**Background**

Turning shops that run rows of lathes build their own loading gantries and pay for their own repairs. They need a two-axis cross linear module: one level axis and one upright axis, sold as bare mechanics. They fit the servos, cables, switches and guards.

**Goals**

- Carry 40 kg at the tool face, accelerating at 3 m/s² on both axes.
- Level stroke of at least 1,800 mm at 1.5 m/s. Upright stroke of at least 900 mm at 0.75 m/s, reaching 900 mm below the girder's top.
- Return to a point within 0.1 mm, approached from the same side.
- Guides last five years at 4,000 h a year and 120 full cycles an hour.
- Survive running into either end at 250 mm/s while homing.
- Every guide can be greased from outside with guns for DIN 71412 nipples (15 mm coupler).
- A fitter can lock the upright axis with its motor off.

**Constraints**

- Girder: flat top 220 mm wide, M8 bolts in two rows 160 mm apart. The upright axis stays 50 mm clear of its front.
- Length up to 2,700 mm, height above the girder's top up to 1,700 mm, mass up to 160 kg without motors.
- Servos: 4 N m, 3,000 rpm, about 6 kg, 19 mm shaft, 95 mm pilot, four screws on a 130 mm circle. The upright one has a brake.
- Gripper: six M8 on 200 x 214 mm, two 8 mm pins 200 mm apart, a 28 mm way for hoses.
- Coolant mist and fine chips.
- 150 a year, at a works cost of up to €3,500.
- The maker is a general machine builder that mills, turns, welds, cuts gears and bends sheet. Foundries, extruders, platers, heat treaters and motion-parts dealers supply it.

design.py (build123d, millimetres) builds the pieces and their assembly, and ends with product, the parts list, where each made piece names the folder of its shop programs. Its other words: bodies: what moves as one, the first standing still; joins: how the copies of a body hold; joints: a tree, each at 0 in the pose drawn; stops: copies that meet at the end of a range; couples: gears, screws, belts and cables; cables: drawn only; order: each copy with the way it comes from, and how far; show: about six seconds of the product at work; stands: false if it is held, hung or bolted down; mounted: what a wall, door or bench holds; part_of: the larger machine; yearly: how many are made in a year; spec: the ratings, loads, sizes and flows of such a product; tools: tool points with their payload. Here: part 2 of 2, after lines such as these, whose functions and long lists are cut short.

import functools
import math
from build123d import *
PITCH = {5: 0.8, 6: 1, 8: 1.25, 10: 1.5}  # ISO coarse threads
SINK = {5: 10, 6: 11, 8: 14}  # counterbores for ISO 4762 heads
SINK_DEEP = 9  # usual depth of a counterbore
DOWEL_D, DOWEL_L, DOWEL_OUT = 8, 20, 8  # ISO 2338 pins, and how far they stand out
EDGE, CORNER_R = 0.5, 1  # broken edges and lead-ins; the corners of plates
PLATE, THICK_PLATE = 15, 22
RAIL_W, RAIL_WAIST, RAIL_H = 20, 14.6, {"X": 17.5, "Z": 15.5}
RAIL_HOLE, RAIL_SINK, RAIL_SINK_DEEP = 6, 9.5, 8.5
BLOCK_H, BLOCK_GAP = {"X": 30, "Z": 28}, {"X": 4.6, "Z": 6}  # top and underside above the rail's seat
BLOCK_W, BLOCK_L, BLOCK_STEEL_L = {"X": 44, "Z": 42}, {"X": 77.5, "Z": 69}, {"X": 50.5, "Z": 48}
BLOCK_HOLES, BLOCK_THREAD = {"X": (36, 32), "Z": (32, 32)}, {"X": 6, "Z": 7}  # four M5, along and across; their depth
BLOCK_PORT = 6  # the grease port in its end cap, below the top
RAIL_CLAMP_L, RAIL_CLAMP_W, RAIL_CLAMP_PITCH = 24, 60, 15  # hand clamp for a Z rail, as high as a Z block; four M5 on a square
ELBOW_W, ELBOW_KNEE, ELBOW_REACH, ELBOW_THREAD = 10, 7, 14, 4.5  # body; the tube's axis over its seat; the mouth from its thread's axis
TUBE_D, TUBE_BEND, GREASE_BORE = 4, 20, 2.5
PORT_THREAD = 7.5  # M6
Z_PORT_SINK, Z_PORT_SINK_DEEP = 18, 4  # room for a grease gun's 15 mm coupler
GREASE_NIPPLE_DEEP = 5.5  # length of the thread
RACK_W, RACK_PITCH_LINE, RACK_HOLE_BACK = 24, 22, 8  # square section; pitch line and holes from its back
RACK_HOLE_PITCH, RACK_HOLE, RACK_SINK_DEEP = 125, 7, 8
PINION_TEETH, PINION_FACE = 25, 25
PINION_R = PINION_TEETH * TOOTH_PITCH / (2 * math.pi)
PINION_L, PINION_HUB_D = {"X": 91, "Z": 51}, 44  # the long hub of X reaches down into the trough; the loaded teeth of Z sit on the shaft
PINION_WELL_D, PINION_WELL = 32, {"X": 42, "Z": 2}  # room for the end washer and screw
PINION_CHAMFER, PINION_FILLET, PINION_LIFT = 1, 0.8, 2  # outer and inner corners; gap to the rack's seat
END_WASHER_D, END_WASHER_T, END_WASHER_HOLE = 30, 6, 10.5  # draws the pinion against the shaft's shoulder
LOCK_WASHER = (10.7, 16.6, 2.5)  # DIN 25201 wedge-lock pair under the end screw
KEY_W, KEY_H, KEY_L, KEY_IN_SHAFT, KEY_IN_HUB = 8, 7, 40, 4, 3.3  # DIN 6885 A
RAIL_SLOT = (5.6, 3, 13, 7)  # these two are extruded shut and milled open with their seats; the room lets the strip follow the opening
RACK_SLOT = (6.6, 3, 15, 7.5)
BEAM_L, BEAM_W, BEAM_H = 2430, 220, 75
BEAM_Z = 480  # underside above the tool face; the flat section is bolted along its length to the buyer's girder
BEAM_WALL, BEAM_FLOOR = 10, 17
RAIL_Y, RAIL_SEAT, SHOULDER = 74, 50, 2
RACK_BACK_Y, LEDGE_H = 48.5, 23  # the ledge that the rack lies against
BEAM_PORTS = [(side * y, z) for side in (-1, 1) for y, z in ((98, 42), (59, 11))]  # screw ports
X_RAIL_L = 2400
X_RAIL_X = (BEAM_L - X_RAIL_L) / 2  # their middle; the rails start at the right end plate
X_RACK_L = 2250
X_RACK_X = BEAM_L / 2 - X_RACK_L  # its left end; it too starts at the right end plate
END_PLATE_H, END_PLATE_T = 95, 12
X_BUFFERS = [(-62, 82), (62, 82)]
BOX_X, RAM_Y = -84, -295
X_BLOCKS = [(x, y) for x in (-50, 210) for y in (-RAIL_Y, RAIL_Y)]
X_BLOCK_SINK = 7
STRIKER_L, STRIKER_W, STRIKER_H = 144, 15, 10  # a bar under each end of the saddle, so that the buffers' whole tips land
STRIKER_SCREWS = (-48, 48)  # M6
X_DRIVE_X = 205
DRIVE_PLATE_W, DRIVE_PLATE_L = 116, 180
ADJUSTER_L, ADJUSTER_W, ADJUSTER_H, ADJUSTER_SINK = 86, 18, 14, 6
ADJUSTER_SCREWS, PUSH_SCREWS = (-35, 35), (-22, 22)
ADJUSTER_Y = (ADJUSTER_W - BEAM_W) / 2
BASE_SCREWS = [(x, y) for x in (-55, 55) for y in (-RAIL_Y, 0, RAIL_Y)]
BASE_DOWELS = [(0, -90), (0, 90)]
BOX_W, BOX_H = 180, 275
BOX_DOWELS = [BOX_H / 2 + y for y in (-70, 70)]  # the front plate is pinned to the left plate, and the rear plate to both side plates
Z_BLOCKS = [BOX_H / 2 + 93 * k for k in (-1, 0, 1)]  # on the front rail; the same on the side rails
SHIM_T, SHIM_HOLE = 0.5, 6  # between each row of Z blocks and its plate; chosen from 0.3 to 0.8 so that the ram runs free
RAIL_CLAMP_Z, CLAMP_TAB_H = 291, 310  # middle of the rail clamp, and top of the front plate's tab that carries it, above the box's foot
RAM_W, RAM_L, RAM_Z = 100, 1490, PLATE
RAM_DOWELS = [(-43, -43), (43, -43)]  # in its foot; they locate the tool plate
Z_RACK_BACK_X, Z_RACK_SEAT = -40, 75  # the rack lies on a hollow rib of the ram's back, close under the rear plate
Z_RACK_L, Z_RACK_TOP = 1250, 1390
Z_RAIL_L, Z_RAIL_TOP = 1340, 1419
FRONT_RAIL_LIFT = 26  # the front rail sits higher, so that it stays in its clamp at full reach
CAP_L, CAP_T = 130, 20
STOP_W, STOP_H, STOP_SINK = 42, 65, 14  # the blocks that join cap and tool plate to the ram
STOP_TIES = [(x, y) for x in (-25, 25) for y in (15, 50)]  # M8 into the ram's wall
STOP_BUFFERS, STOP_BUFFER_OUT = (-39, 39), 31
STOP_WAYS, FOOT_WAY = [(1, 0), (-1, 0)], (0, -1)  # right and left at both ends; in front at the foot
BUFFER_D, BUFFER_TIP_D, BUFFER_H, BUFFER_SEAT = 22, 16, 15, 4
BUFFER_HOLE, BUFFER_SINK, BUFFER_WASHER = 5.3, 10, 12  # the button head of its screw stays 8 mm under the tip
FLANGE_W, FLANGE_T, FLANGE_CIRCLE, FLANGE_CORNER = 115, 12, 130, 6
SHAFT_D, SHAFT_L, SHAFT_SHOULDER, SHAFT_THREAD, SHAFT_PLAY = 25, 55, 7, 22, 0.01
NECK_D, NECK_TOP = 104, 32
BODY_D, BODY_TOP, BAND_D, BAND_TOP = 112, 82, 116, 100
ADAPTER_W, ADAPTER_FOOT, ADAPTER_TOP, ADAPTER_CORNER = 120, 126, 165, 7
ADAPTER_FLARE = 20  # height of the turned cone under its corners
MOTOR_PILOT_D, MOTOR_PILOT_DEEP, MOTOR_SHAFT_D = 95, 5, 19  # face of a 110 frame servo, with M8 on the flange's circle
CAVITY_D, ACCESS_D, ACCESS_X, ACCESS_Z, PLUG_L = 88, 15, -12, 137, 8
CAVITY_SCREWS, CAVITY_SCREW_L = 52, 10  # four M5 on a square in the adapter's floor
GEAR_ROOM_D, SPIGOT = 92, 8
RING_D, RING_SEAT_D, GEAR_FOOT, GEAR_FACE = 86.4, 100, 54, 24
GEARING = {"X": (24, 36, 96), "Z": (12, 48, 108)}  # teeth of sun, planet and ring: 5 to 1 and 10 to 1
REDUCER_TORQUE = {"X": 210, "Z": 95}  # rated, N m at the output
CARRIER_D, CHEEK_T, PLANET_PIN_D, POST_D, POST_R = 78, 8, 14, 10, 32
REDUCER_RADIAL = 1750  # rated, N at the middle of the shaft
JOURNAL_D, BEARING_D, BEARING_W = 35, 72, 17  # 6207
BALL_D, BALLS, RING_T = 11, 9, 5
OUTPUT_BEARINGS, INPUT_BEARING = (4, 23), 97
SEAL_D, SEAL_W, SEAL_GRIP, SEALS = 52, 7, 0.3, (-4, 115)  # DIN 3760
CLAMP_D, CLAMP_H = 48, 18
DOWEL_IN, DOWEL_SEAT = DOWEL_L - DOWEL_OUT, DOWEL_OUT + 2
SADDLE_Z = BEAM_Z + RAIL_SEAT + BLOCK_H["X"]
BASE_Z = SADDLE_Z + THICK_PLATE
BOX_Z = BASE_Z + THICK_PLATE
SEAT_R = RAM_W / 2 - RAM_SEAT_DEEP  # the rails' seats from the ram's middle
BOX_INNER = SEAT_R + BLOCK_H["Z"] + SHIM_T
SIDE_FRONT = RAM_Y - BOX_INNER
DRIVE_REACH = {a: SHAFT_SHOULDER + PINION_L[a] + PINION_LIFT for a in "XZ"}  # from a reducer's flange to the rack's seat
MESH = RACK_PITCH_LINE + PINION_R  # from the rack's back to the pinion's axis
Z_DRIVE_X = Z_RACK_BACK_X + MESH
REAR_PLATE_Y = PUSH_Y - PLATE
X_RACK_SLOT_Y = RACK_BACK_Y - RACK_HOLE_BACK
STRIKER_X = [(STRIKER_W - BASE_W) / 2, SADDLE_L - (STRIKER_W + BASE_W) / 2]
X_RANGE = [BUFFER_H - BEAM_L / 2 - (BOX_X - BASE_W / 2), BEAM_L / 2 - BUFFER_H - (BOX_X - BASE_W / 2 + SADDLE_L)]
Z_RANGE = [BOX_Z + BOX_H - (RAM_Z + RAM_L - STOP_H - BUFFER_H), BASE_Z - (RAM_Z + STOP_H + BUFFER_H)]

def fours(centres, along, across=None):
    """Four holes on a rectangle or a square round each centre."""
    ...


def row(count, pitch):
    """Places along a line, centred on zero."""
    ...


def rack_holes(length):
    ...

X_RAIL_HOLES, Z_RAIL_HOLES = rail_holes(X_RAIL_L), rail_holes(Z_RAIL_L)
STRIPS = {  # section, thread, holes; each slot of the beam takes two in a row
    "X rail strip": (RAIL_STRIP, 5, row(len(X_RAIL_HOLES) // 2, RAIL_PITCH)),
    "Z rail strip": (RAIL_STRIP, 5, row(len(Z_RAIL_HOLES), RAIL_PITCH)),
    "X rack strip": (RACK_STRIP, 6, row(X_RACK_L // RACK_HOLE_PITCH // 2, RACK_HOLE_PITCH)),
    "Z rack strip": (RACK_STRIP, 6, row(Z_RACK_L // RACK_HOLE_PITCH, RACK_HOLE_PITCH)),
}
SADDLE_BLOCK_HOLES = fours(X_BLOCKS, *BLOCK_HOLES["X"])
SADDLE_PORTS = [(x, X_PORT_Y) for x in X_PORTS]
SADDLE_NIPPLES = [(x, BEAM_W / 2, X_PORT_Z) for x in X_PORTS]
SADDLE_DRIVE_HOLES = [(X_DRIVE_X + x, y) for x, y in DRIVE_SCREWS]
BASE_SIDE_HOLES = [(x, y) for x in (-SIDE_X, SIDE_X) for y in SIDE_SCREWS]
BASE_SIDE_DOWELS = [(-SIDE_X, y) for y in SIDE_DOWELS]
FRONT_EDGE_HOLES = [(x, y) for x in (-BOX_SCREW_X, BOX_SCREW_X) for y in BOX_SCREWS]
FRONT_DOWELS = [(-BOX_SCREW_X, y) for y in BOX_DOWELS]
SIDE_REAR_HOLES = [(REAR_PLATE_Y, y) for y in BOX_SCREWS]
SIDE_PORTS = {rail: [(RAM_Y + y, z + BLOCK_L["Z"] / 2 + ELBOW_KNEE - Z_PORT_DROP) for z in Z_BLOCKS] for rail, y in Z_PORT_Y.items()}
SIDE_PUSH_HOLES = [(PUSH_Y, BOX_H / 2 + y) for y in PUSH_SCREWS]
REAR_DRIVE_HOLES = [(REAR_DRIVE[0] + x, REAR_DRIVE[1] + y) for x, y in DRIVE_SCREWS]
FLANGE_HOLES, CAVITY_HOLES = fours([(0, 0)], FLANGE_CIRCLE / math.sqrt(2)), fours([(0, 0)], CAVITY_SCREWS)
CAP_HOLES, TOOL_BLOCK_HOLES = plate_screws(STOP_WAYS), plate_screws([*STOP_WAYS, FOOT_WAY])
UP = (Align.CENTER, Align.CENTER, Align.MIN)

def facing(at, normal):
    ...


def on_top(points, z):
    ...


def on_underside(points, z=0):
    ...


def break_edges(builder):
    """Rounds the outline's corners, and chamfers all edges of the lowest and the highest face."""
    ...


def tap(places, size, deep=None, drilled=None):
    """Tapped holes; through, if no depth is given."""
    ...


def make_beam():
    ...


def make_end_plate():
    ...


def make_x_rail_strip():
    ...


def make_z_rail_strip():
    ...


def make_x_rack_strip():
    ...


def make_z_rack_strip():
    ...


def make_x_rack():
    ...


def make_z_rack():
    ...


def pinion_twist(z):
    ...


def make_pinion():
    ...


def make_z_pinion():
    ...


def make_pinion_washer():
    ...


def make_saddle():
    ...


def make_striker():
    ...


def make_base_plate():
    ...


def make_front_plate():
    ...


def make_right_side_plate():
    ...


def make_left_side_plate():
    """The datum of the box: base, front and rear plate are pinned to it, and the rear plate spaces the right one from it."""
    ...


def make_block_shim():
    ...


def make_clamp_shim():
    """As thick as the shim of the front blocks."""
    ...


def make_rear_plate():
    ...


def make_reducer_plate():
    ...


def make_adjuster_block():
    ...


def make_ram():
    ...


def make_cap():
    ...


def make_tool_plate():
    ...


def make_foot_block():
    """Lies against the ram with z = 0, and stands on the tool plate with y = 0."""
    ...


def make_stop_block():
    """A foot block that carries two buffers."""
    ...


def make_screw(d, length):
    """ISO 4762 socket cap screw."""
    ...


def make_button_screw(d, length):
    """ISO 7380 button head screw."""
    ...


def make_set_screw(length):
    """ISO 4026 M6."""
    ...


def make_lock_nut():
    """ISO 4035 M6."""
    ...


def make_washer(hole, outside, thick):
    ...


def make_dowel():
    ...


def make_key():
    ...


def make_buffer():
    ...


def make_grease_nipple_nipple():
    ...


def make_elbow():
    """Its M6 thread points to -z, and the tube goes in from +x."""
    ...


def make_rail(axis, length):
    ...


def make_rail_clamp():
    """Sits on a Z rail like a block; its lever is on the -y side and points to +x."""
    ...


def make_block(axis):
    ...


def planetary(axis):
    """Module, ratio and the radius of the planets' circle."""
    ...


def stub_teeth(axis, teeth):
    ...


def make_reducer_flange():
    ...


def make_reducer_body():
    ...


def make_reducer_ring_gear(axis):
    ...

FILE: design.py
def make_reducer_adapter():
    with BuildPart() as adapter:
        with Locations((0, 0, ADAPTER_FOOT)):
            Box(ADAPTER_W, ADAPTER_W, ADAPTER_TOP - ADAPTER_FOOT, align=UP)
        chamfer(adapter.edges().filter_by(Axis.Z), ADAPTER_CORNER)
        break_edges(adapter)
        with BuildSketch(Plane.XZ):
            corner = ADAPTER_W / math.sqrt(2)
            Polygon((BAND_D / 2, ADAPTER_FOOT), (corner, ADAPTER_FOOT), (corner, ADAPTER_FOOT + ADAPTER_FLARE), align=None)
        revolve(axis=Axis.Z, mode=Mode.SUBTRACT)
        with Locations((0, 0, BAND_TOP)):
            Cylinder(BAND_D / 2, ADAPTER_FOOT - BAND_TOP, align=UP)
        with Locations((0, 0, INPUT_BEARING - 4)):
            Cylinder(GEAR_ROOM_D / 2, SPIGOT, align=UP)
        with Locations((0, 0, ADAPTER_TOP)):
            CounterBoreHole(CAVITY_D / 2, MOTOR_PILOT_D / 2, MOTOR_PILOT_DEEP, ADAPTER_TOP - ADAPTER_FOOT)
            Hole(SEAL_D / 2)
        with Locations((0, 0, INPUT_BEARING)):
            Cylinder(BEARING_D / 2, BEARING_W, align=UP, mode=Mode.SUBTRACT)
        tap(on_top(FLANGE_HOLES, ADAPTER_TOP), 8)  # for the motor; a long 5 mm bit goes through them to the flange's button heads
        with Locations(*on_top(CAVITY_HOLES, ADAPTER_FOOT)):
            Hole(5 / 2, CAVITY_SCREW_L)
        with Locations(facing((ACCESS_X, 0, ACCESS_Z), (0, -1, 0))):
            Hole(ACCESS_D / 2)  # for the key of the clamp screw
    return adapter.part


def make_reducer_plug():
    """Closes the adapter's key hole; its face is on z = 0."""
    with BuildPart() as plug:
        Cylinder(ACCESS_D / 2, PLUG_L, align=(Align.CENTER, Align.CENTER, Align.MAX))
        with Locations(Pos(0, 0, -PLUG_L) * Rot(180, 0, 0)):
            Hole(ACCESS_D / 2 - 1.5, PLUG_L - 1.5)
    return plug.part


def make_reducer_output(axis):
    """Output shaft and planet carrier in one."""
    shaft, low, high = (SHAFT_D - SHAFT_PLAY) / 2, GEAR_FOOT - 1, GEAR_FOOT + GEAR_FACE + 1
    with BuildPart() as output:
        with BuildSketch(Plane.XZ):
            Polygon((0, -SHAFT_L), (shaft - 1, -SHAFT_L), (shaft, 1 - SHAFT_L), (shaft, -SHAFT_SHOULDER), (JOURNAL_D / 2, -SHAFT_SHOULDER), (JOURNAL_D / 2, NECK_TOP + SPIGOT),
                    (JOURNAL_D / 2 + 3, NECK_TOP + SPIGOT), (JOURNAL_D / 2 + 3, low - CHEEK_T), (CARRIER_D / 2, low - CHEEK_T), (CARRIER_D / 2, low), (0, low), align=None)
        revolve(axis=Axis.Z)
        with BuildSketch(Plane.XY.offset(low)):
            with PolarLocations(planetary(axis)[2], 3):
                Circle(PLANET_PIN_D / 2)
            with PolarLocations(POST_R, 3, start_angle=60):
                Circle(POST_D / 2)
        extrude(amount=high - low)
        with BuildSketch(Plane.XY.offset(high)):
            Circle(CARRIER_D / 2)
            Circle(MOTOR_SHAFT_D / 2 + 3, mode=Mode.SUBTRACT)
        extrude(amount=CHEEK_T)
        with BuildSketch(Plane(origin=(SHAFT_D / 2 - KEY_IN_SHAFT, 0, -(SHAFT_L + SHAFT_SHOULDER) / 2), x_dir=(0, 0, 1), z_dir=(1, 0, 0))):
            SlotOverall(KEY_L, KEY_W)
        extrude(amount=KEY_H, mode=Mode.SUBTRACT)
        tap(on_underside([(0, 0)], -SHAFT_L), 10, SHAFT_THREAD)
    return output.part


def make_reducer_planet(axis):
    teeth = GEARING[axis][1]
    bore = Wire.make_circle(PLANET_PIN_D / 2 + 0.03)
    with BuildPart() as planet:
        extrude(Pos(0, 0, GEAR_FOOT - EDGE) * Rot(0, 0, 180 / teeth) * Face(stub_teeth(axis, teeth).outer_wire(), [bore]), amount=GEAR_FACE + 2 * EDGE, dir=(0, 0, 1), clean=False)
    return planet.part


def make_reducer_input(axis):
    """Sun gear, journal and the slit hub that clamps the motor's shaft."""
    hub, top = ACCESS_Z - CLAMP_H / 2, GEAR_FOOT + GEAR_FACE + 1
    with BuildPart() as sun:
        extrude(Pos(0, 0, GEAR_FOOT) * stub_teeth(axis, GEARING[axis][0]), amount=top - GEAR_FOOT)
        with BuildSketch(Plane.XZ):
            stem = MOTOR_SHAFT_D / 2 + 2
            Polygon((0, top), (stem, top), (stem, INPUT_BEARING - 4), (JOURNAL_D / 2, INPUT_BEARING - 4), (JOURNAL_D / 2, hub), (CLAMP_D / 2, hub),
                    (CLAMP_D / 2, hub + CLAMP_H), (MOTOR_SHAFT_D / 2, hub + CLAMP_H), (MOTOR_SHAFT_D / 2, INPUT_BEARING + 8), (0, INPUT_BEARING + 8), align=None)
        revolve(axis=Axis.Z)
        with Locations((0, 0, hub)):
            Box(CLAMP_D, 1.5, CLAMP_H, align=(Align.MAX, Align.CENTER, Align.MIN), mode=Mode.SUBTRACT)
        with Locations(facing((ACCESS_X - 4, -CLAMP_D / 2, ACCESS_Z), (0, -1, 0))):
            Hole(SINK[6] / 2, CLAMP_D / 2 - 7)
        with Locations(facing((ACCESS_X - 4, -7, ACCESS_Z), (0, -1, 0))):
            add(make_screw(6, 20))
    return sun.part


def bearing_ring(inside, outside, groove):
    with BuildPart() as ring:
        Cylinder(outside / 2, BEARING_W, align=UP)
        Hole(inside / 2)
        with Locations((0, 0, BEARING_W / 2)):
            Torus((JOURNAL_D + BEARING_D) / 4, groove / 2, mode=Mode.SUBTRACT)
    return ring.part


def make_bearing_outer():
    return bearing_ring(BEARING_D - 2 * RING_T, BEARING_D, BALL_D + 0.1)


def make_bearing_inner():
    """Inner ring with its balls."""
    with BuildPart() as inner:
        add(bearing_ring(JOURNAL_D, JOURNAL_D + 2 * RING_T, BALL_D - 0.6))
        with Locations((0, 0, BEARING_W / 2)):
            with PolarLocations((JOURNAL_D + BEARING_D) / 4, BALLS, start_angle=10):
                Sphere(BALL_D / 2)
    return inner.part


def make_seal():
    with BuildPart() as seal:
        with BuildSketch(Plane.XZ):
            lip, rim = JOURNAL_D / 2 - SEAL_GRIP, SEAL_D / 2 + SEAL_GRIP / 2
            Polygon((lip + 1, 0), (rim, 0), (rim, SEAL_W), (rim - 2, SEAL_W), (rim - 2, 2), (lip + 2.5, 2), (lip + 2.5, SEAL_W - 1), (lip, SEAL_W - 2), align=None)
        revolve(axis=Axis.Z)
    return seal.part


# ================================================================ where things stand
def frame(origin, x_dir, z_dir):
    return Location(Plane(origin=origin, x_dir=x_dir, z_dir=z_dir))


FLIP = Rot(180, 0, 0)
BEAM = Pos(0, 0, BEAM_Z)
END_PLATES = [frame((end * BEAM_L / 2, 0, BEAM_Z), (0, end, 0), (end, 0, 0)) for end in (-1, 1)]
X_RAILS = [BEAM * Pos(X_RAIL_X, y, RAIL_SEAT) for y in (-RAIL_Y, RAIL_Y)]
X_RACK = BEAM * Pos(X_RACK_X, RACK_BACK_Y - RACK_PITCH_LINE, BEAM_FLOOR)
SADDLE, BASE = Pos(BOX_X, 0, SADDLE_Z), Pos(BOX_X, 0, BASE_Z)
STRIKERS = [SADDLE * Pos(x, 0, 0) * Rot(0, 0, 90) * FLIP for x in STRIKER_X]
ADJUSTER = BASE * Pos(X_DRIVE_X, ADJUSTER_Y, 0)
FRONT = frame((BOX_X, SIDE_FRONT, BOX_Z), (1, 0, 0), (0, -1, 0))
LEFT, RIGHT = [frame((BOX_X + side * BOX_INNER, 0, BOX_Z), (0, side, 0), (side, 0, 0)) for side in (-1, 1)]
REAR = frame((BOX_X, REAR_PLATE_Y - PLATE / 2, BOX_Z), (-1, 0, 0), (0, 1, 0))
RAM = Pos(BOX_X, RAM_Y, RAM_Z)
RAM_SEATS = [RAM * frame((x * SEAT_R, y * SEAT_R, 0), (0, 0, 1), (x, y, 0)) for x, y in ((0, -1), (-1, 0), (1, 0))]  # front, left, right
Z_RAILS = [seat * Pos(Z_RAIL_TOP + lift - Z_RAIL_L / 2, 0, 0) for seat, lift in zip(RAM_SEATS, (FRONT_RAIL_LIFT, 0, 0))]
Z_RACK = RAM * frame((Z_RACK_BACK_X + RACK_PITCH_LINE, Z_RACK_SEAT, Z_RACK_TOP), (0, 0, -1), (0, 1, 0))
CAP, TOOL = RAM * Pos(0, 0, RAM_L), RAM * Pos(0, 0, -PLATE)
*SIDE_FACES, FRONT_FACE = [frame((x * RAM_W / 2, y * RAM_W / 2, 0), (-y, x, 0), (x, y, 0)) for x, y in (*STOP_WAYS, FOOT_WAY)]
STOPS, FOOT = [end * face for end in (RAM, CAP * FLIP) for face in SIDE_FACES], RAM * FRONT_FACE
X_BLOCK_PLACES = [Pos(BOX_X + x, y, BEAM_Z + RAIL_SEAT) * Rot(0, 0, 180 * (x > 0)) for x, y in X_BLOCKS]  # their grease ports face each other
Z_BLOCK_PLACES = [seat * Pos(BOX_Z + z - RAM_Z, 0, 0) for seat in RAM_SEATS for z in Z_BLOCKS]
RAIL_CLAMP = RAM_SEATS[0] * Pos(BOX_Z + RAIL_CLAMP_Z - RAM_Z, 0, 0)
X_BUFFER_PLACES = [plate * at for plate in END_PLATES for at in on_underside(X_BUFFERS)]
Z_BUFFER_PLACES = [stop * facing((x, STOP_H, STOP_BUFFER_OUT), (0, 1, 0)) for stop in STOPS for x in STOP_BUFFERS]
DOWELS = [*[BASE * at for at in on_top(BASE_DOWELS, -DOWEL_IN)],  # pressed into the saddle, the left side plate, the rear plate and the ram
          *[BASE * at for at in on_top(BASE_SIDE_DOWELS, THICK_PLATE - DOWEL_OUT)], *[FRONT * at for at in on_top(FRONT_DOWELS, -DOWEL_IN)],
          *[REAR * facing((side * (BOX_INNER - DOWEL_IN), y, PLATE / 2), (side, 0, 0)) for side in (-1, 1) for y in BOX_DOWELS],
          *[RAM * at for at in on_top(RAM_DOWELS, -DOWEL_OUT)]]


def block_elbow(axis, block, way):
    """On the block's grease port, with its mouth toward this way."""
    return frame((block * Pos(BLOCK_L[axis] / 2, 0, BLOCK_H[axis] - BLOCK_PORT)).position, way, Plane(block).x_dir)


def mouth(elbow):
    return elbow * Pos(ELBOW_REACH, 0, ELBOW_KNEE)


# The thirteen grease lines, in the order of the blocks: X, then the front, left and right rail of Z.
BLOCK_ELBOWS = [*[block_elbow("X", at, (0, -y, 0)) for at, (_, y) in zip(X_BLOCK_PLACES, X_BLOCKS)],
                *[block_elbow("Z", at, (1, 0, 0) if k < len(Z_BLOCKS) else (0, 1, 0)) for k, at in enumerate(Z_BLOCK_PLACES)]]
Z_PORTS = [frame((BOX_X + side * BOX_INNER, y, BOX_Z + z), (0, -1, 0), (-side, 0, 0)) for side, rail in ((1, "front"), (-1, "side"), (1, "side")) for y, z in SIDE_PORTS[rail]]
PORT_ELBOWS = [*[SADDLE * frame((x, y, 0), (0, -1, 0), (0, 0, -1)) for x, y in SADDLE_PORTS], *Z_PORTS]

# Each drive: the way from its rack's first end to its pinion, its flange, and the turn that puts a tooth into a gap.
ALONG = {"X": BOX_X + X_DRIVE_X - X_RACK_X, "Z": RAM_Z + Z_RACK_TOP - BOX_Z - BOX_H / 2}
DRIVE = {"X": X_RACK * Pos(ALONG["X"], -PINION_R, DRIVE_REACH["X"]), "Z": Z_RACK * Pos(ALONG["Z"], -PINION_R, DRIVE_REACH["Z"])}
HOUSING = {"X": DRIVE["X"], "Z": DRIVE["Z"] * Rot(0, 0, -90)}
PHASE = {a: (90 + math.degrees(ALONG[a] / PINION_R) - pinion_twist(RACK_W / 2 - PINION_LIFT)) % (360 / PINION_TEETH) for a in "XZ"}
OUTPUT = {a: DRIVE[a] * Rot(0, 0, PHASE[a]) for a in "XZ"}
INPUT = {a: DRIVE[a] * Rot(0, 0, PHASE[a] * planetary(a)[1] % (360 / GEARING[a][0]) - 90 * (a == "Z")) for a in "XZ"}
PLANETS = {a: [OUTPUT[a] * Rot(0, 0, turn) * Pos(planetary(a)[2], 0, 0) * Rot(0, 0, -PHASE[a] * GEARING[a][2] / GEARING[a][1]) for turn in (0, 120, 240)] for a in "XZ"}
PINION = {a: OUTPUT[a] * Pos(0, 0, -SHAFT_SHOULDER - PINION_L[a]) for a in "XZ"}
DRIVE_SEATS = [BASE * at for at in on_top(SADDLE_DRIVE_HOLES, PLATE)] + [REAR * at for at in on_top(REAR_DRIVE_HOLES, 2 * PLATE)]
X_PUSH = [frame((BOX_X + X_DRIVE_X + x, RACK_BACK_Y - MESH - DRIVE_PLATE_L / 2, BASE_Z + ADJUSTER_H / 2), (1, 0, 0), (0, -1, 0)) for x in PUSH_SCREWS]
Z_PUSH = [RIGHT * at for at in on_top(SIDE_PUSH_HOLES, Z_DRIVE_X + DRIVE_PLATE_W / 2 - BOX_INNER)]

if __name__ == "__main__":
    end_plate, stop_block, shim, x_rack_strip = make_end_plate(), make_stop_block(), make_block_shim(), make_x_rack_strip()
    x_rail_strip, z_rail_strip, x_rail, z_rail = make_x_rail_strip(), make_z_rail_strip(), make_rail("X", X_RAIL_L), make_rail("Z", Z_RAIL_L)
    reducer_plate, x_block, z_block, key, dowel = make_reducer_plate(), make_block("X"), make_block("Z"), make_key(), make_dowel()
    striker, nipple, elbow, lock_washer = make_striker(), make_grease_nipple_nipple(), make_elbow(), make_washer(*LOCK_WASHER)
    buffer, buffer_washer, lock_nut = make_buffer(), make_washer(BUFFER_HOLE, BUFFER_WASHER, 1), make_lock_nut()
    drive_washer, pinion_washer = make_washer(8.4, 16, 1.6), make_pinion_washer()
    flange, adapter, outer, inner, seal = make_reducer_flange(), make_reducer_adapter(), make_bearing_outer(), make_bearing_inner(), make_seal()
    body, plug, x_planet, z_planet = make_reducer_body(), make_reducer_plug(), make_reducer_planet("X"), make_reducer_planet("Z")
    rail_head, rack_head, under_head = {a: RAIL_H[a] - RAIL_SINK_DEEP for a in "XZ"}, RACK_W - RACK_SINK_DEEP, PLATE - SINK_DEEP
    plug_places = [facing((ACCESS_X, side * ADAPTER_W / 2, ACCESS_Z), (0, side, 0)) for side in (-1, 1)]
    assembly = Compound(children=[
        BEAM * make_beam(),  # Beam-1
        *[at * end_plate for at in END_PLATES],  # End plate
        *[plate * at * make_screw(8, 25) for plate in END_PLATES for at in on_top(BEAM_PORTS, END_PLATE_T - SINK_DEEP + 1)],  # End plate screw
        *[at * Pos(x, 0, -RAIL_SLOT[1]) * x_rail_strip for x in row(2, X_RAIL_L / 2) for at in X_RAILS],  # X rail strip
        *[at * x_rail for at in X_RAILS],  # X rail
        *[at * Pos(x, 0, rail_head["X"]) * make_screw(5, 18) for at in X_RAILS for x in X_RAIL_HOLES],  # X rail screw
        *[BEAM * Pos(X_RACK_X + X_RACK_L / 2 + x, X_RACK_SLOT_Y, BEAM_FLOOR - RACK_SLOT[1]) * x_rack_strip for x in row(2, X_RACK_L / 2)],  # X rack strip
        X_RACK * make_x_rack(),  # X rack-1
        *[X_RACK * at * make_screw(6, 25) for at in on_top(rack_holes(X_RACK_L), rack_head)],  # X rack screw
        *[at * x_block for at in X_BLOCK_PLACES],  # X block
        *[at * z_block for at in Z_BLOCK_PLACES],  # Z block
        *[at * elbow for at in BLOCK_ELBOWS + PORT_ELBOWS],  # Grease elbow
        *[SADDLE * facing(at, (0, 1, 0)) * nipple for at in SADDLE_NIPPLES],  # X grease nipple
        *[at * Pos(0, 0, Z_PORT_SINK_DEEP - PLATE) * FLIP * nipple for at in Z_PORTS],  # Z grease nipple
        SADDLE * make_saddle(),  # Saddle-1
        *[at * striker for at in STRIKERS],  # Striker
        *[at * Pos(x, 0, STRIKER_H) * make_screw(6, 20) for at in STRIKERS for x in STRIKER_SCREWS],  # Striker screw
        *[SADDLE * at * make_screw(5, 20) for at in on_top(SADDLE_BLOCK_HOLES, THICK_PLATE - X_BLOCK_SINK)],  # X block screw
        BASE * make_base_plate(),  # Base plate-1
        *[at * dowel for at in DOWELS],  # Dowel
        *[BASE * at * make_screw(8, 25) for at in on_top(BASE_SCREWS, THICK_PLATE - SINK_DEEP)],  # Base screw
        LEFT * make_left_side_plate(),  # Left side plate-1
        RIGHT * make_right_side_plate(),  # Right side plate-1
        *[BASE * at * make_screw(8, 30) for at in on_underside(BASE_SIDE_HOLES, SINK_DEEP)],  # Side plate screw
        REAR * make_rear_plate(),  # Rear plate-1
        *[side * Pos(hand * x, y, under_head) * make_screw(8, 25) for side, hand in ((LEFT, -1), (RIGHT, 1)) for x, y in SIDE_REAR_HOLES],  # Rear plate screw
        FRONT * make_front_plate(),  # Front plate-1
        *[FRONT * at * make_screw(8, 25) for at in on_top(FRONT_EDGE_HOLES, under_head)],  # Front plate screw
        *[place * at * make_screw(5, 12) for place in Z_BLOCK_PLACES for at in on_top(fours([(0, 0)], *BLOCK_HOLES["Z"]), BLOCK_H["Z"] + SHIM_T + under_head)],  # Z block screw
        *[seat * Pos(BOX_Z + BOX_H / 2 - RAM_Z, 0, BLOCK_H["Z"]) * shim for seat in RAM_SEATS],  # Block shim
        RAIL_CLAMP * make_rail_clamp(),  # Rail clamp-1
        RAIL_CLAMP * Pos(0, 0, BLOCK_H["Z"]) * make_clamp_shim(),  # Clamp shim-1
        *[RAIL_CLAMP * at * make_screw(5, 12) for at in on_top(fours([(0, 0)], RAIL_CLAMP_PITCH), BLOCK_H["Z"] + SHIM_T + under_head)],  # Clamp screw
        *[HOUSING[a] * Pos(0, 0, -PLATE) * reducer_plate for a in "XZ"],  # Reducer plate
        *[at * drive_washer for at in DRIVE_SEATS],  # Reducer plate washer
        *[at * Pos(0, 0, 1.6) * make_screw(8, 30) for at in DRIVE_SEATS],  # Reducer plate screw
        *[HOUSING[a] * at * make_button_screw(8, 25) for a in "XZ" for at in on_top(FLANGE_HOLES, FLANGE_T)],  # Reducer screw
        ADJUSTER * make_adjuster_block(),  # Adjuster block-1
        *[ADJUSTER * Pos(x, 0, ADJUSTER_H - ADJUSTER_SINK) * make_screw(5, 20) for x in ADJUSTER_SCREWS],  # Adjuster screw
        *[at * Pos(0, 0, 25) * make_set_screw(25) for at in X_PUSH],  # X push screw
        *[at * Pos(0, 0, 30) * make_set_screw(30) for at in Z_PUSH],  # Z push screw
        *[ADJUSTER * frame((x, -ADJUSTER_W / 2, ADJUSTER_H / 2), (1, 0, 0), (0, -1, 0)) * lock_nut for x in PUSH_SCREWS],  # Lock nut
        *[RIGHT * at * lock_nut for at in on_top(SIDE_PUSH_HOLES, PLATE)],  # Lock nut
        PINION["X"] * make_pinion(),  # Pinion-1
        PINION["Z"] * make_z_pinion(),  # Z pinion-1
        *[OUTPUT[a] * frame((SHAFT_D / 2 - KEY_IN_SHAFT, 0, -(SHAFT_L + SHAFT_SHOULDER) / 2), (0, 0, 1), (1, 0, 0)) * key for a in "XZ"],  # Key
        *[PINION[a] * Pos(0, 0, PINION_WELL[a]) * FLIP * pinion_washer for a in "XZ"],  # Pinion washer
        *[PINION[a] * Pos(0, 0, PINION_WELL[a] - END_WASHER_T) * FLIP * lock_washer for a in "XZ"],  # Lock washer
        *[PINION[a] * Pos(0, 0, PINION_WELL[a] - END_WASHER_T - LOCK_WASHER[2]) * FLIP * make_screw(10, 25) for a in "XZ"],  # Pinion screw
        HOUSING["X"] * flange,  # X reducer flange-1
        HOUSING["X"] * body,  # X reducer body-1
        HOUSING["X"] * Rot(0, 0, 180 / GEARING["X"][2]) * make_reducer_ring_gear("X"),  # X reducer ring gear-1
        HOUSING["X"] * adapter,  # X reducer adapter-1
        *[HOUSING["X"] * at * make_screw(5, CAVITY_SCREW_L) for at in on_top(CAVITY_HOLES, ADAPTER_FOOT)],  # X reducer adapter screw
        *[HOUSING["X"] * at * plug for at in plug_places],  # X reducer plug
        OUTPUT["X"] * make_reducer_output("X"),  # X reducer output-1
        INPUT["X"] * make_reducer_input("X"),  # X reducer input-1
        *[at * x_planet for at in PLANETS["X"]],  # X reducer planet
        *[DRIVE["X"] * Pos(0, 0, z) * outer for z in (*OUTPUT_BEARINGS, INPUT_BEARING)],  # X reducer outer ring
        *[DRIVE["X"] * Pos(0, 0, z) * inner for z in (*OUTPUT_BEARINGS, INPUT_BEARING)],  # X reducer inner ring
        *[DRIVE["X"] * Pos(0, 0, z) * seal for z in SEALS],  # X reducer seal
        HOUSING["Z"] * flange,  # Z reducer flange-1
        HOUSING["Z"] * body,  # Z reducer body-1
        HOUSING["Z"] * Rot(0, 0, 180 / GEARING["Z"][2]) * make_reducer_ring_gear("Z"),  # Z reducer ring gear-1
        HOUSING["Z"] * adapter,  # Z reducer adapter-1
        *[HOUSING["Z"] * at * make_screw(5, CAVITY_SCREW_L) for at in on_top(CAVITY_HOLES, ADAPTER_FOOT)],  # Z reducer adapter screw
        *[HOUSING["Z"] * at * plug for at in plug_places],  # Z reducer plug
        OUTPUT["Z"] * make_reducer_output("Z"),  # Z reducer output-1
        INPUT["Z"] * make_reducer_input("Z"),  # Z reducer input-1
        *[at * z_planet for at in PLANETS["Z"]],  # Z reducer planet
        *[DRIVE["Z"] * Pos(0, 0, z) * outer for z in (*OUTPUT_BEARINGS, INPUT_BEARING)],  # Z reducer outer ring
        *[DRIVE["Z"] * Pos(0, 0, z) * inner for z in (*OUTPUT_BEARINGS, INPUT_BEARING)],  # Z reducer inner ring
        *[DRIVE["Z"] * Pos(0, 0, z) * seal for z in SEALS],  # Z reducer seal
        RAM * make_ram(),  # Ram-1
        *[at * Pos((Z_RAIL_HOLES[0] + Z_RAIL_HOLES[-1]) / 2, 0, -RAIL_SLOT[1]) * z_rail_strip for at in Z_RAILS],  # Z rail strip
        *[at * z_rail for at in Z_RAILS],  # Z rail
        *[at * Pos(x, 0, rail_head["Z"]) * make_screw(5, 16) for at in Z_RAILS for x in Z_RAIL_HOLES],  # Z rail screw
        Z_RACK * Pos(Z_RACK_L / 2, RACK_PITCH_LINE - RACK_HOLE_BACK, -RACK_SLOT[1]) * make_z_rack_strip(),  # Z rack strip-1
        Z_RACK * make_z_rack(),  # Z rack-1
        *[Z_RACK * at * make_screw(6, 25) for at in on_top(rack_holes(Z_RACK_L), rack_head)],  # Z rack screw
        CAP * make_cap(),  # Cap-1
        *[CAP * at * make_screw(8, 30) for at in on_top(CAP_HOLES, CAP_T - SINK_DEEP)],  # Cap screw
        TOOL * make_tool_plate(),  # Tool plate-1
        *[TOOL * at * make_screw(8, 25) for at in on_underside(TOOL_BLOCK_HOLES, SINK_DEEP)],  # Tool plate screw
        *[at * stop_block for at in STOPS],  # Stop block
        FOOT * make_foot_block(),  # Foot block-1
        *[place * at * make_screw(8, 40) for place in (*STOPS, FOOT) for at in on_top(STOP_TIES, STOP_W - STOP_SINK)],  # Ram screw
        *[at * buffer for at in X_BUFFER_PLACES + Z_BUFFER_PLACES],  # Buffer
        *[at * Pos(0, 0, BUFFER_SEAT - 1) * buffer_washer for at in X_BUFFER_PLACES + Z_BUFFER_PLACES],  # Buffer washer
        *[at * Pos(0, 0, BUFFER_SEAT) * make_button_screw(5, 12) for at in X_BUFFER_PLACES + Z_BUFFER_PLACES],  # Buffer screw
    ])


# ================================================================ product
def copies(name, last, first=1):
    return [f"{name}-{k}" for k in range(first, last + 1)]


def made(name, material="aluminium 6061-T6", finish="anodised aluminium"):
    return {name: {"folder": name.lower().replace(" ", "_"), "material": material, "finish": finish}}


def thread(d, start, end, male=False):
    return {"male": male, "d": d, "pitch": PITCH[d], "from": list(start), "to": list(end)}


def guide_pieces(axis, length, kind, kilonewtons, grams_a_mm, block_grams):
    unit = {"bought": f"profile rail and carriage 20, {kind}, {length} long, {kilonewtons} kN", "material": "bearing steel", "finish": "ground steel"}
    top, end = BLOCK_H[axis], BLOCK_L[axis] / 2
    holes = [thread(5, (x, y, top), (x, y, top - BLOCK_THREAD[axis])) for x, y in fours([(0, 0)], *BLOCK_HOLES[axis])]
    return {
        f"{axis} rail": {**unit, "grams": round(grams_a_mm * length)},
        f"{axis} block": {**unit, "grams": block_grams, "threads": [*holes, thread(6, (end, 0, top - BLOCK_PORT), (end - PORT_THREAD, 0, top - BLOCK_PORT))]},
        f"{axis} grease nipple": {"bought": "grease nipple M6, DIN 71412 A, straight", "material": "zinc steel", "finish": "zinc steel", "grams": 3.1,
                                  "threads": [thread(6, (0, 0, -GREASE_NIPPLE_DEEP), (0, 0, 0), male=True)]},
    }


def grease_tube(k):
    """From a block's elbow to that of its port. Those of the rear X blocks turn back over the trough; those of the front Z blocks go round the ram's corner."""
    start, end = Plane(mouth(BLOCK_ELBOWS[k])), Plane(mouth(PORT_ELBOWS[k]))
    way, across = [(start.origin, start.x_dir), (end.origin, -end.x_dir)], end.origin - start.origin
    if start.x_dir.dot(end.x_dir) > 0.5:
        way.insert(1, (start.origin + Vector(across.X / 2, -abs(across.X) / 2, 0), Vector(across.X, 0, 0).normalized()))
    elif start.x_dir.X > 0.5:
        way.insert(1, (end.origin - Vector(TUBE_BEND, across.Y, 0), start.x_dir))
    return {"d": TUBE_D, "finish": "white plastic", "through": [["carriage", list(at), list(heading)] for at, heading in way]}


def reducer_pieces(axis):
    unit = {"bought": f"planetary reducer, 115 frame, {planetary(axis)[1]:.0f} to 1, {REDUCER_TORQUE[axis]} N m, {REDUCER_RADIAL} N radial, 8 arcmin, for a 110 frame servo"}
    steel, light = {**unit, "material": "hardened steel", "finish": "bright steel"}, {**unit, "material": "aluminium", "finish": "aluminium"}
    return {
        f"{axis} reducer flange": {**light, "grams": 820},
        f"{axis} reducer body": {**steel, "finish": "blackened steel", "grams": 1600},
        f"{axis} reducer ring gear": {**steel, "grams": 370},
        f"{axis} reducer adapter": {**light, "grams": 1290, "threads": [thread(8, (x, y, ADAPTER_TOP), (x, y, ADAPTER_FOOT + ADAPTER_FLARE / 2)) for x, y in FLANGE_HOLES]},
        f"{axis} reducer adapter screw": {**steel, "finish": "blackened steel", "grams": 3},
        f"{axis} reducer output": {**steel, "grams": 1250, "threads": [thread(10, (0, 0, -SHAFT_L), (0, 0, SHAFT_THREAD - SHAFT_L))]},
        f"{axis} reducer input": {**steel, "grams": 480},
        f"{axis} reducer planet": {**steel, "grams": 150},
        f"{axis} reducer outer ring": {**steel, "grams": 130},
        f"{axis} reducer inner ring": {**steel, "grams": 135},
        f"{axis} reducer plug": {**unit, "material": "rubber NBR", "finish": "black rubber", "grams": 1},
        f"{axis} reducer seal": {**unit, "material": "rubber NBR", "finish": "black rubber", "grams": 18},
    }


PINIONS = {"X": "Pinion-1", "Z": "Z pinion-1"}


def drive_bodies(axis, k):
    r, a = f"{axis} reducer", axis.lower()
    return {
        f"{a} pinion": [PINIONS[axis], f"Key-{k}", f"Pinion washer-{k}", f"Lock washer-{k}", f"Pinion screw-{k}", f"{r} output-1", *copies(f"{r} inner ring", 2)],
        f"{a} input": [f"{r} input-1", f"{r} inner ring-3"],
        **{f"{a} planet {n}": [f"{r} planet-{n}"] for n in (1, 2, 3)},
    }


def reducer_case(axis):
    r = f"{axis} reducer"
    return [f"{r} flange-1", f"{r} body-1", f"{r} ring gear-1", f"{r} adapter-1", *copies(f"{r} outer ring", 3), *copies(f"{r} seal", 2), *copies(f"{r} plug", 2),
            *copies(f"{r} adapter screw", 4)]


def drive_joints(axis):
    a, way = axis.lower(), list(Plane(DRIVE[axis]).z_dir)
    hinge = lambda name, on, at: {"name": name, "type": "hinge", "on": on, "moves": name, "at": list((at * Pos(0, 0, GEAR_FOOT)).position), "axis": way}
    return [hinge(f"{a} pinion", "carriage", DRIVE[axis]), hinge(f"{a} input", "carriage", DRIVE[axis]),
            *[hinge(f"{a} planet {n}", f"{a} pinion", at) for n, at in enumerate(PLANETS[axis], 1)]]


def drive_couples(axis, k):
    r, a, (sun, planet, ring) = f"{axis} reducer", axis.lower(), GEARING[axis]
    return [
        {"follows": f"{a} pinion", "drive": a, "ratio": math.degrees(1 / PINION_R), "between": [PINIONS[axis], f"{axis} rack-1"]},
        {"follows": f"{a} input", "drive": f"{a} pinion", "ratio": 1 + ring / sun, "between": [f"{r} input-1", f"{r} output-1"], "unit": True},
        *[{"follows": f"{a} planet {n}", "drive": f"{a} pinion", "ratio": -ring / planet, "between": [f"{r} planet-{n}", f"{r} output-1"], "unit": True} for n in (1, 2, 3)],
    ]


def put(names, way=None, travel=None):
    return {"put": names, **({"from": way, "travel": travel} if way else {})}


ABOVE, BELOW, FROM_LEFT, FROM_RIGHT, FROM_FRONT, FROM_BACK = [0, 0, 1], [0, 0, -1], [-1, 0, 0], [1, 0, 0], [0, -1, 0], [0, 1, 0]
SEAT_WAYS = (FROM_FRONT, FROM_LEFT, FROM_RIGHT)


def drive_group(axis, k, motor_side, shaft_side):
    r, case = f"{axis} reducer", Plane(HOUSING[axis])
    return {"group": f"{axis} drive", "steps": [
        put([*reducer_case(axis), f"{r} output-1", f"{r} input-1", *copies(f"{r} planet", 3), *copies(f"{r} inner ring", 3)]),
        put([f"Reducer plate-{k}"], shaft_side, 80),
        *[{"put": [screw], "path": [[30 * v for v in motor_side], list(case.x_dir * x + case.y_dir * y)]}
          for screw, (x, y) in zip(copies("Reducer screw", 4 * k, 4 * k - 3), FLANGE_HOLES)],
        put([f"Key-{k}"], list(Plane(OUTPUT[axis]).x_dir), 10),
        put([PINIONS[axis]], shaft_side, 70),
        put([f"Pinion washer-{k}"], shaft_side, 60),
        put([f"Lock washer-{k}"], shaft_side, 60),
        put([f"Pinion screw-{k}"], shaft_side, 80),
    ]}


def block_group(axis, k, way):
    """An elbow can't be turned in beside the rail, so each block gets its own first."""
    elbow = k + len(X_BLOCKS) * (axis == "Z")
    return {"group": f"{axis} runner {k}", "steps": [put([f"{axis} block-{k}"]), put([f"Grease elbow-{elbow}"], way, 20)]}


def port_steps(axis, first, last, elbow_side, nipple_side):
    before = len(BLOCK_ELBOWS) + len(X_BLOCKS) * (axis == "Z")
    return [put(copies("Grease elbow", before + last, before + first), elbow_side, 20), put(copies(f"{axis} grease nipple", last, first), nipple_side, 20)]


def buffer_steps(first, last, way):
    return [put(copies("Buffer", last, first) + copies("Buffer washer", last, first), way, 30), put(copies("Buffer screw", last, first), way, 40)]

# ISO 4762, class 12.9 if blackened: M5 to 6 N m, M6 to 15, M8 to 25, M10 to 50. The reducers' button heads go to 18 N m, the buffers' only snug.
SCREWS = {
    "End plate screw": "M8x25", "X rail screw": "M5x18", "X rack screw": "M6x25", "X block screw": "M5x20", "Base screw": "M8x25", "Side plate screw": "M8x30",
    "Rear plate screw": "M8x25", "Front plate screw": "M8x25", "Z block screw": "M5x12", "Reducer plate screw": "M8x30", "Striker screw": "M6x20",
    "Adjuster screw": "M5x20", "Pinion screw": "M10x25", "Z rail screw": "M5x16", "Z rack screw": "M6x25", "Cap screw": "M8x30", "Tool plate screw": "M8x25",
    "Ram screw": "M8x40", "Clamp screw": "M5x12",
}
BRIGHT = ("Front plate screw", "Rear plate screw", "Z block screw", "Clamp screw")
BUFFER = f"rubber buffer {BUFFER_D} x {BUFFER_H}, tapered, polyurethane 90 Shore A, screw hole M5"
PLATES = ("End plate", "Saddle", "Striker", "Base plate", "Front plate", "Left side plate", "Right side plate", "Rear plate", "Reducer plate", "Adjuster block",
          "Cap", "Tool plate", "Stop block", "Foot block")

product = {
    "name": "Cross rack-and-pinion linear module",
    "yearly": 150,
    "pieces": {
        **made("Beam", "aluminium 6063-T6"), **made("Ram", "aluminium 6063-T6"),
        **{name: entry for plate in PLATES for name, entry in made(plate).items()},
        **{name: entry for strip in STRIPS for name, entry in made(strip, "mild steel S235", "zinc steel").items()},
        **made("Block shim", "stainless steel 304", "stainless steel"), **made("Clamp shim", "stainless steel 304", "stainless steel"),
        **made("X rack", "steel C45", "blackened steel"), **made("Z rack", "steel C45", "blackened steel"),
        **made("Pinion", "case-hardening steel 16MnCr5", "blackened steel"), **made("Z pinion", "case-hardening steel 16MnCr5", "blackened steel"),
        **made("Pinion washer", "steel C45", "blackened steel"),
        **guide_pieces("X", X_RAIL_L, "standard", 17.8, 2.21, 300), **guide_pieces("Z", Z_RAIL_L, "low", 10.3, 2.08, 240), **reducer_pieces("X"), **reducer_pieces("Z"),
        "Grease elbow": {"bought": "lubrication push-in elbow M6, taper thread, 4 mm tube, 150 bar", "material": "brass", "finish": "nickel", "grams": 11,
                         "threads": [thread(6, (0, 0, -ELBOW_THREAD), (0, 0, 0), male=True)]},
        "Reducer screw": {"bought": "ISO7380 M8x25", "finish": "blackened steel"},
        "Buffer screw": {"bought": "ISO7380 M5x12", "finish": "zinc steel"},
        **{name: {"bought": f"ISO4762 {size}", "finish": "zinc steel" if name in BRIGHT else "blackened steel"} for name, size in SCREWS.items()},
        "X push screw": {"bought": "ISO4026 M6x25", "finish": "blackened steel"},
        "Z push screw": {"bought": "ISO4026 M6x30", "finish": "blackened steel"},
        "Lock nut": {"bought": "ISO4035 M6", "finish": "blackened steel"},
        "Reducer plate washer": {"bought": "ISO7089 M8", "finish": "blackened steel"},
        "Lock washer": {"bought": "wedge-lock washer DIN25201 M10, 16.6 x 2.5", "material": "hardened steel", "finish": "zinc steel", "grams": 2.5},
        "Key": {"bought": "parallel key DIN6885 A 8 x 7 x 40, steel C45", "material": "steel C45", "finish": "bright steel", "grams": 16.83},
        "Dowel": {"bought": "ISO2338 8x20"},
        "Rail clamp": {"bought": "manual clamp for profile rail 20, low, with hand lever, 1200 N holding force", "material": "hardened steel", "finish": "blackened steel", "grams": 240,
                       "threads": [thread(5, (x, y, BLOCK_H["Z"]), (x, y, BLOCK_H["Z"] - BLOCK_THREAD["Z"])) for x, y in fours([(0, 0)], RAIL_CLAMP_PITCH)]},
        "Buffer": {"bought": BUFFER, "material": "rubber", "finish": "black rubber", "grams": 4},
        "Buffer washer": {"bought": BUFFER, "material": "zinc steel", "finish": "zinc steel", "grams": 0.7},
    },
    "bodies": {
        "frame": ["Beam-1"],
        "carriage": ["Saddle-1", "Base plate-1", "Left side plate-1", "Right side plate-1", "Rear plate-1", "Front plate-1", "Adjuster block-1",
                     *copies("Striker", 2), *copies("Striker screw", 4), *copies("Grease elbow", 26),
                     *copies("X block", 4), *copies("Z block", 9), *copies("X grease nipple", 4), *copies("Z grease nipple", 9), *copies("X block screw", 16),
                     "Rail clamp-1", "Clamp shim-1", *copies("Clamp screw", 4),
                     *copies("Z block screw", 36), *copies("Block shim", 3), *copies("Dowel", 10), *copies("Base screw", 6), *copies("Side plate screw", 10), *copies("Rear plate screw", 8),
                     *copies("Front plate screw", 8), *copies("Reducer plate", 2), *copies("Reducer plate washer", 8), *copies("Reducer plate screw", 8),
                     *copies("Reducer screw", 8), *copies("Adjuster screw", 2), *copies("X push screw", 2), *copies("Z push screw", 2), *copies("Lock nut", 4),
                     *reducer_case("X"), *reducer_case("Z")],
        "ram": ["Ram-1", "Z rack strip-1", "Z rack-1", "Cap-1", "Tool plate-1", "Foot block-1", *copies("Dowel", 12, 11),
                *copies("Z rail strip", 3), *copies("Z rail", 3), *copies("Z rail screw", 66), *copies("Z rack screw", 10), *copies("Cap screw", 4),
                *copies("Tool plate screw", 6), *copies("Stop block", 4), *copies("Ram screw", 20),
                *copies("Buffer", 12, 5), *copies("Buffer washer", 12, 5), *copies("Buffer screw", 12, 5)],
        **drive_bodies("X", 1), **drive_bodies("Z", 2),
    },
    "joins": [[pin, piece, "press"] for pin, piece in zip(copies("Dowel", 12), ["Saddle-1"] * 2 + ["Left side plate-1"] * 4 + ["Rear plate-1"] * 4 + ["Ram-1"] * 2)],
    # No drives: motors, cables, limit switches and the fence are the buyer's. A 110 frame servo of 4 N m and 3,000 rpm gives
    # 700 N and 1,670 mm/s on X, 1,400 N and 830 mm/s on Z; the rated load at 3 m/s2 asks 470 N and 1,100 N.
    # On the reducers' bearings that is like 950 N and 1,500 N at the middle of the shaft.
    "joints": [
        {"name": "x", "type": "slide", "on": "frame", "moves": "carriage", "at": [BOX_X, 0, SADDLE_Z], "axis": [1, 0, 0], "range": X_RANGE},
        # A rack doesn't lock: a pin goes into the lock holes whenever the buyer's servo or the Z drive is off, and for lifting.
        # Between the holes, the hand clamp on the front rail is closed before the servo's brake is released.
        {"name": "z", "type": "slide", "on": "carriage", "moves": "ram", "at": [BOX_X, RAM_Y, BOX_Z + BOX_H / 2], "axis": [0, 0, 1], "range": Z_RANGE},
        *drive_joints("X"), *drive_joints("Z"),
    ],
    "stops": [  # at homing speed, 250 mm/s, with the rated load and the servo pushing, the buffers give under 6 of their 8 mm; limit switches end the working stroke before them
        {"joint": "x", "at": X_RANGE[0], "between": ["Saddle-1", "Buffer-1"]},
        {"joint": "x", "at": X_RANGE[1], "between": ["Saddle-1", "Buffer-3"]},
        {"joint": "z", "at": Z_RANGE[0], "between": ["Buffer-9", "Right side plate-1"]},
        {"joint": "z", "at": Z_RANGE[1], "between": ["Buffer-5", "Base plate-1"]},
    ],
    "couples": [*drive_couples("X", 1), *drive_couples("Z", 2)],
    # No wiring: these are the grease lines, of polyamide tube 4 x 1.5 bore. Each is pushed into its two elbows as its plate goes on.
    "cables": [grease_tube(k) for k in range(len(BLOCK_ELBOWS))],
    "tools": [{"on": "Tool plate-1", "at": [BOX_X, RAM_Y, RAM_Z - PLATE], "payload_kg": 40}],
    "order": [
        put(["Beam-1"]),
        put([*copies("X rail strip", 2), "X rack strip-1"], FROM_LEFT, 1350),
        put([*copies("X rail strip", 4, 3), "X rack strip-2"], FROM_RIGHT, 1350),
        put(copies("X rail", 2), ABOVE, 40),
        put(copies("X rail screw", 80), ABOVE, 40),
        put(["X rack-1"], ABOVE, 80),
        put(copies("X rack screw", 18), ABOVE, 80),
        *[step for k, (x, _) in enumerate(X_BLOCKS, 1) for step in (block_group("X", k, FROM_RIGHT if x < 0 else FROM_LEFT), put([f"@X runner {k}"], FROM_RIGHT, 1450))],
        {"group": "saddle", "steps": [
            put(["Saddle-1"]),
            put(copies("Dowel", 2), ABOVE, 30),
            put(copies("Striker", 2), BELOW, 20),
            put(copies("Striker screw", 4), BELOW, 40),
            *port_steps("X", 1, 4, BELOW, FROM_BACK),
        ]},
        put(["@saddle"], ABOVE, 60),
        put(copies("X block screw", 16), ABOVE, 40),
        put(["End plate-1"], FROM_LEFT, 40),
        put(copies("End plate screw", 4), FROM_LEFT, 40),
        put(["End plate-2"], FROM_RIGHT, 40),
        put(copies("End plate screw", 8, 5), FROM_RIGHT, 40),
        *buffer_steps(1, 2, FROM_RIGHT), *buffer_steps(3, 4, FROM_LEFT),
        drive_group("X", 1, ABOVE, BELOW),
        {"put": ["@X drive"], "path": [[0, -5, 0], [0, 0, 120]]},
        put(["Adjuster block-1"], ABOVE, 30),
        put(copies("Adjuster screw", 2), ABOVE, 30),
        put(copies("X push screw", 2), FROM_FRONT, 40),
        put(copies("Lock nut", 2), FROM_FRONT, 20),
        put(copies("Reducer plate washer", 4), ABOVE, 20),
        put(copies("Reducer plate screw", 4), ABOVE, 40),
        *[block_group("Z", k, ABOVE) for k in range(1, 10)],
        {"group": "left wall", "steps": [
            put(["Left side plate-1"]),
            put(copies("Dowel", 4, 3), BELOW, 30),
            put(copies("Dowel", 6, 5), FROM_FRONT, 30),
            *port_steps("Z", 4, 6, FROM_RIGHT, FROM_LEFT),
        ]},
        {"group": "rear wall", "steps": [put(["Rear plate-1"]), put(copies("Dowel", 8, 7), FROM_RIGHT, 30), put(copies("Dowel", 10, 9), FROM_LEFT, 30)]},
        {"group": "right wall", "steps": [put(["Right side plate-1"]), *port_steps("Z", 1, 3, FROM_LEFT, FROM_RIGHT), *port_steps("Z", 7, 9, FROM_LEFT, FROM_RIGHT)]},
        # The box is built round the ram, which lies on trestles with the side in hand turned up: blocks and shims lie open and still until they are screwed.
        {"group": "Z unit", "steps": [
            put(["Ram-1"]),
            put(copies("Dowel", 12, 11), BELOW, 30),
            put([*copies("Z rail strip", 3), "Z rack strip-1"], ABOVE, RAM_L),
            *[step for k, way in enumerate(SEAT_WAYS) for step in (put([f"Z rail-{k + 1}"], way, 30), put(copies("Z rail screw", 22 * k + 22, 22 * k + 1), way, 40))],
            put(["Z rack-1"], FROM_BACK, 40),
            put(copies("Z rack screw", 10), FROM_BACK, 50),
            *[put([f"@Z runner {k}"], ABOVE, 920) for k in range(1, 10)],
            put(["Rail clamp-1"], ABOVE, 650),
            put(["Block shim-2"], FROM_LEFT, 20),
            put(["@left wall"], FROM_LEFT, 40),
            put(copies("Z block screw", 24, 13), FROM_LEFT, 30),
            put(["@rear wall"], FROM_RIGHT, 180),
            put(copies("Rear plate screw", 4), FROM_LEFT, 50),
            put(["Block shim-3"], FROM_RIGHT, 20),
            put(["@right wall"], FROM_RIGHT, 40),
            put(copies("Rear plate screw", 8, 5), FROM_RIGHT, 50),
            put(copies("Z block screw", 36, 25), FROM_RIGHT, 30),
            put(["Block shim-1", "Clamp shim-1"], FROM_FRONT, 20),
            put(["Front plate-1"], FROM_FRONT, 40),
            put(copies("Front plate screw", 8), FROM_FRONT, 40),
            put(copies("Z block screw", 12) + copies("Clamp screw", 4), FROM_FRONT, 30),
            put(["Base plate-1"], BELOW, BOX_Z + 20),
            put(copies("Side plate screw", 10), BELOW, 50),
            *[step for k, way in enumerate((FROM_RIGHT, FROM_LEFT) * 2, 1)
              for step in (put([f"Stop block-{k}"], way, 30), put(copies("Ram screw", 4 * k, 4 * k - 3), way, 60))],
            put(["Foot block-1"], FROM_FRONT, 30),
            put(copies("Ram screw", 20, 17), FROM_FRONT, 60),
            *buffer_steps(5, 8, ABOVE), *buffer_steps(9, 12, BELOW),
            put(["Cap-1"], ABOVE, 40),
            put(copies("Cap screw", 4), ABOVE, 50),
            put(["Tool plate-1"], BELOW, 40),
            put(copies("Tool plate screw", 6), BELOW, 50),
        ]},
        {"put": ["@Z unit"], "path": [[0, 0, 30], [0, -300, 0]]},  # locked, and hung from the cap
        put(copies("Base screw", 6), ABOVE, 50),
        drive_group("Z", 2, FROM_BACK, FROM_FRONT),
        {"put": ["@Z drive"], "path": [[5, 0, 0], [0, 380, 0]]},
        put(copies("Z push screw", 2), FROM_RIGHT, 40),
        put(copies("Lock nut", 4, 3), FROM_RIGHT, 20),
        put(copies("Reducer plate washer", 8, 5), FROM_BACK, 20),
        put(copies("Reducer plate screw", 8, 5), FROM_BACK, 40),
    ],
    "show": [
        {"move": {"z": 450}, "seconds": 0.9},
        {"move": {"x": -900}, "seconds": 1.0},
        {"move": {"z": 20}, "seconds": 0.9},
        {"move": {"z": 450}, "seconds": 0.9},
        {"move": {"x": 900}, "seconds": 1.7},
        {"move": {"z": 20}, "seconds": 0.9},
        {"move": {"x": 0, "z": 300}, "seconds": 1.0},
        {"move": {"z": 0}, "seconds": 0.7},
    ],
    "stands": False,
    "mounted": ["Beam-1"],
    "part_of": "gantry loader",
    "spec": {"grams": 139400},
}
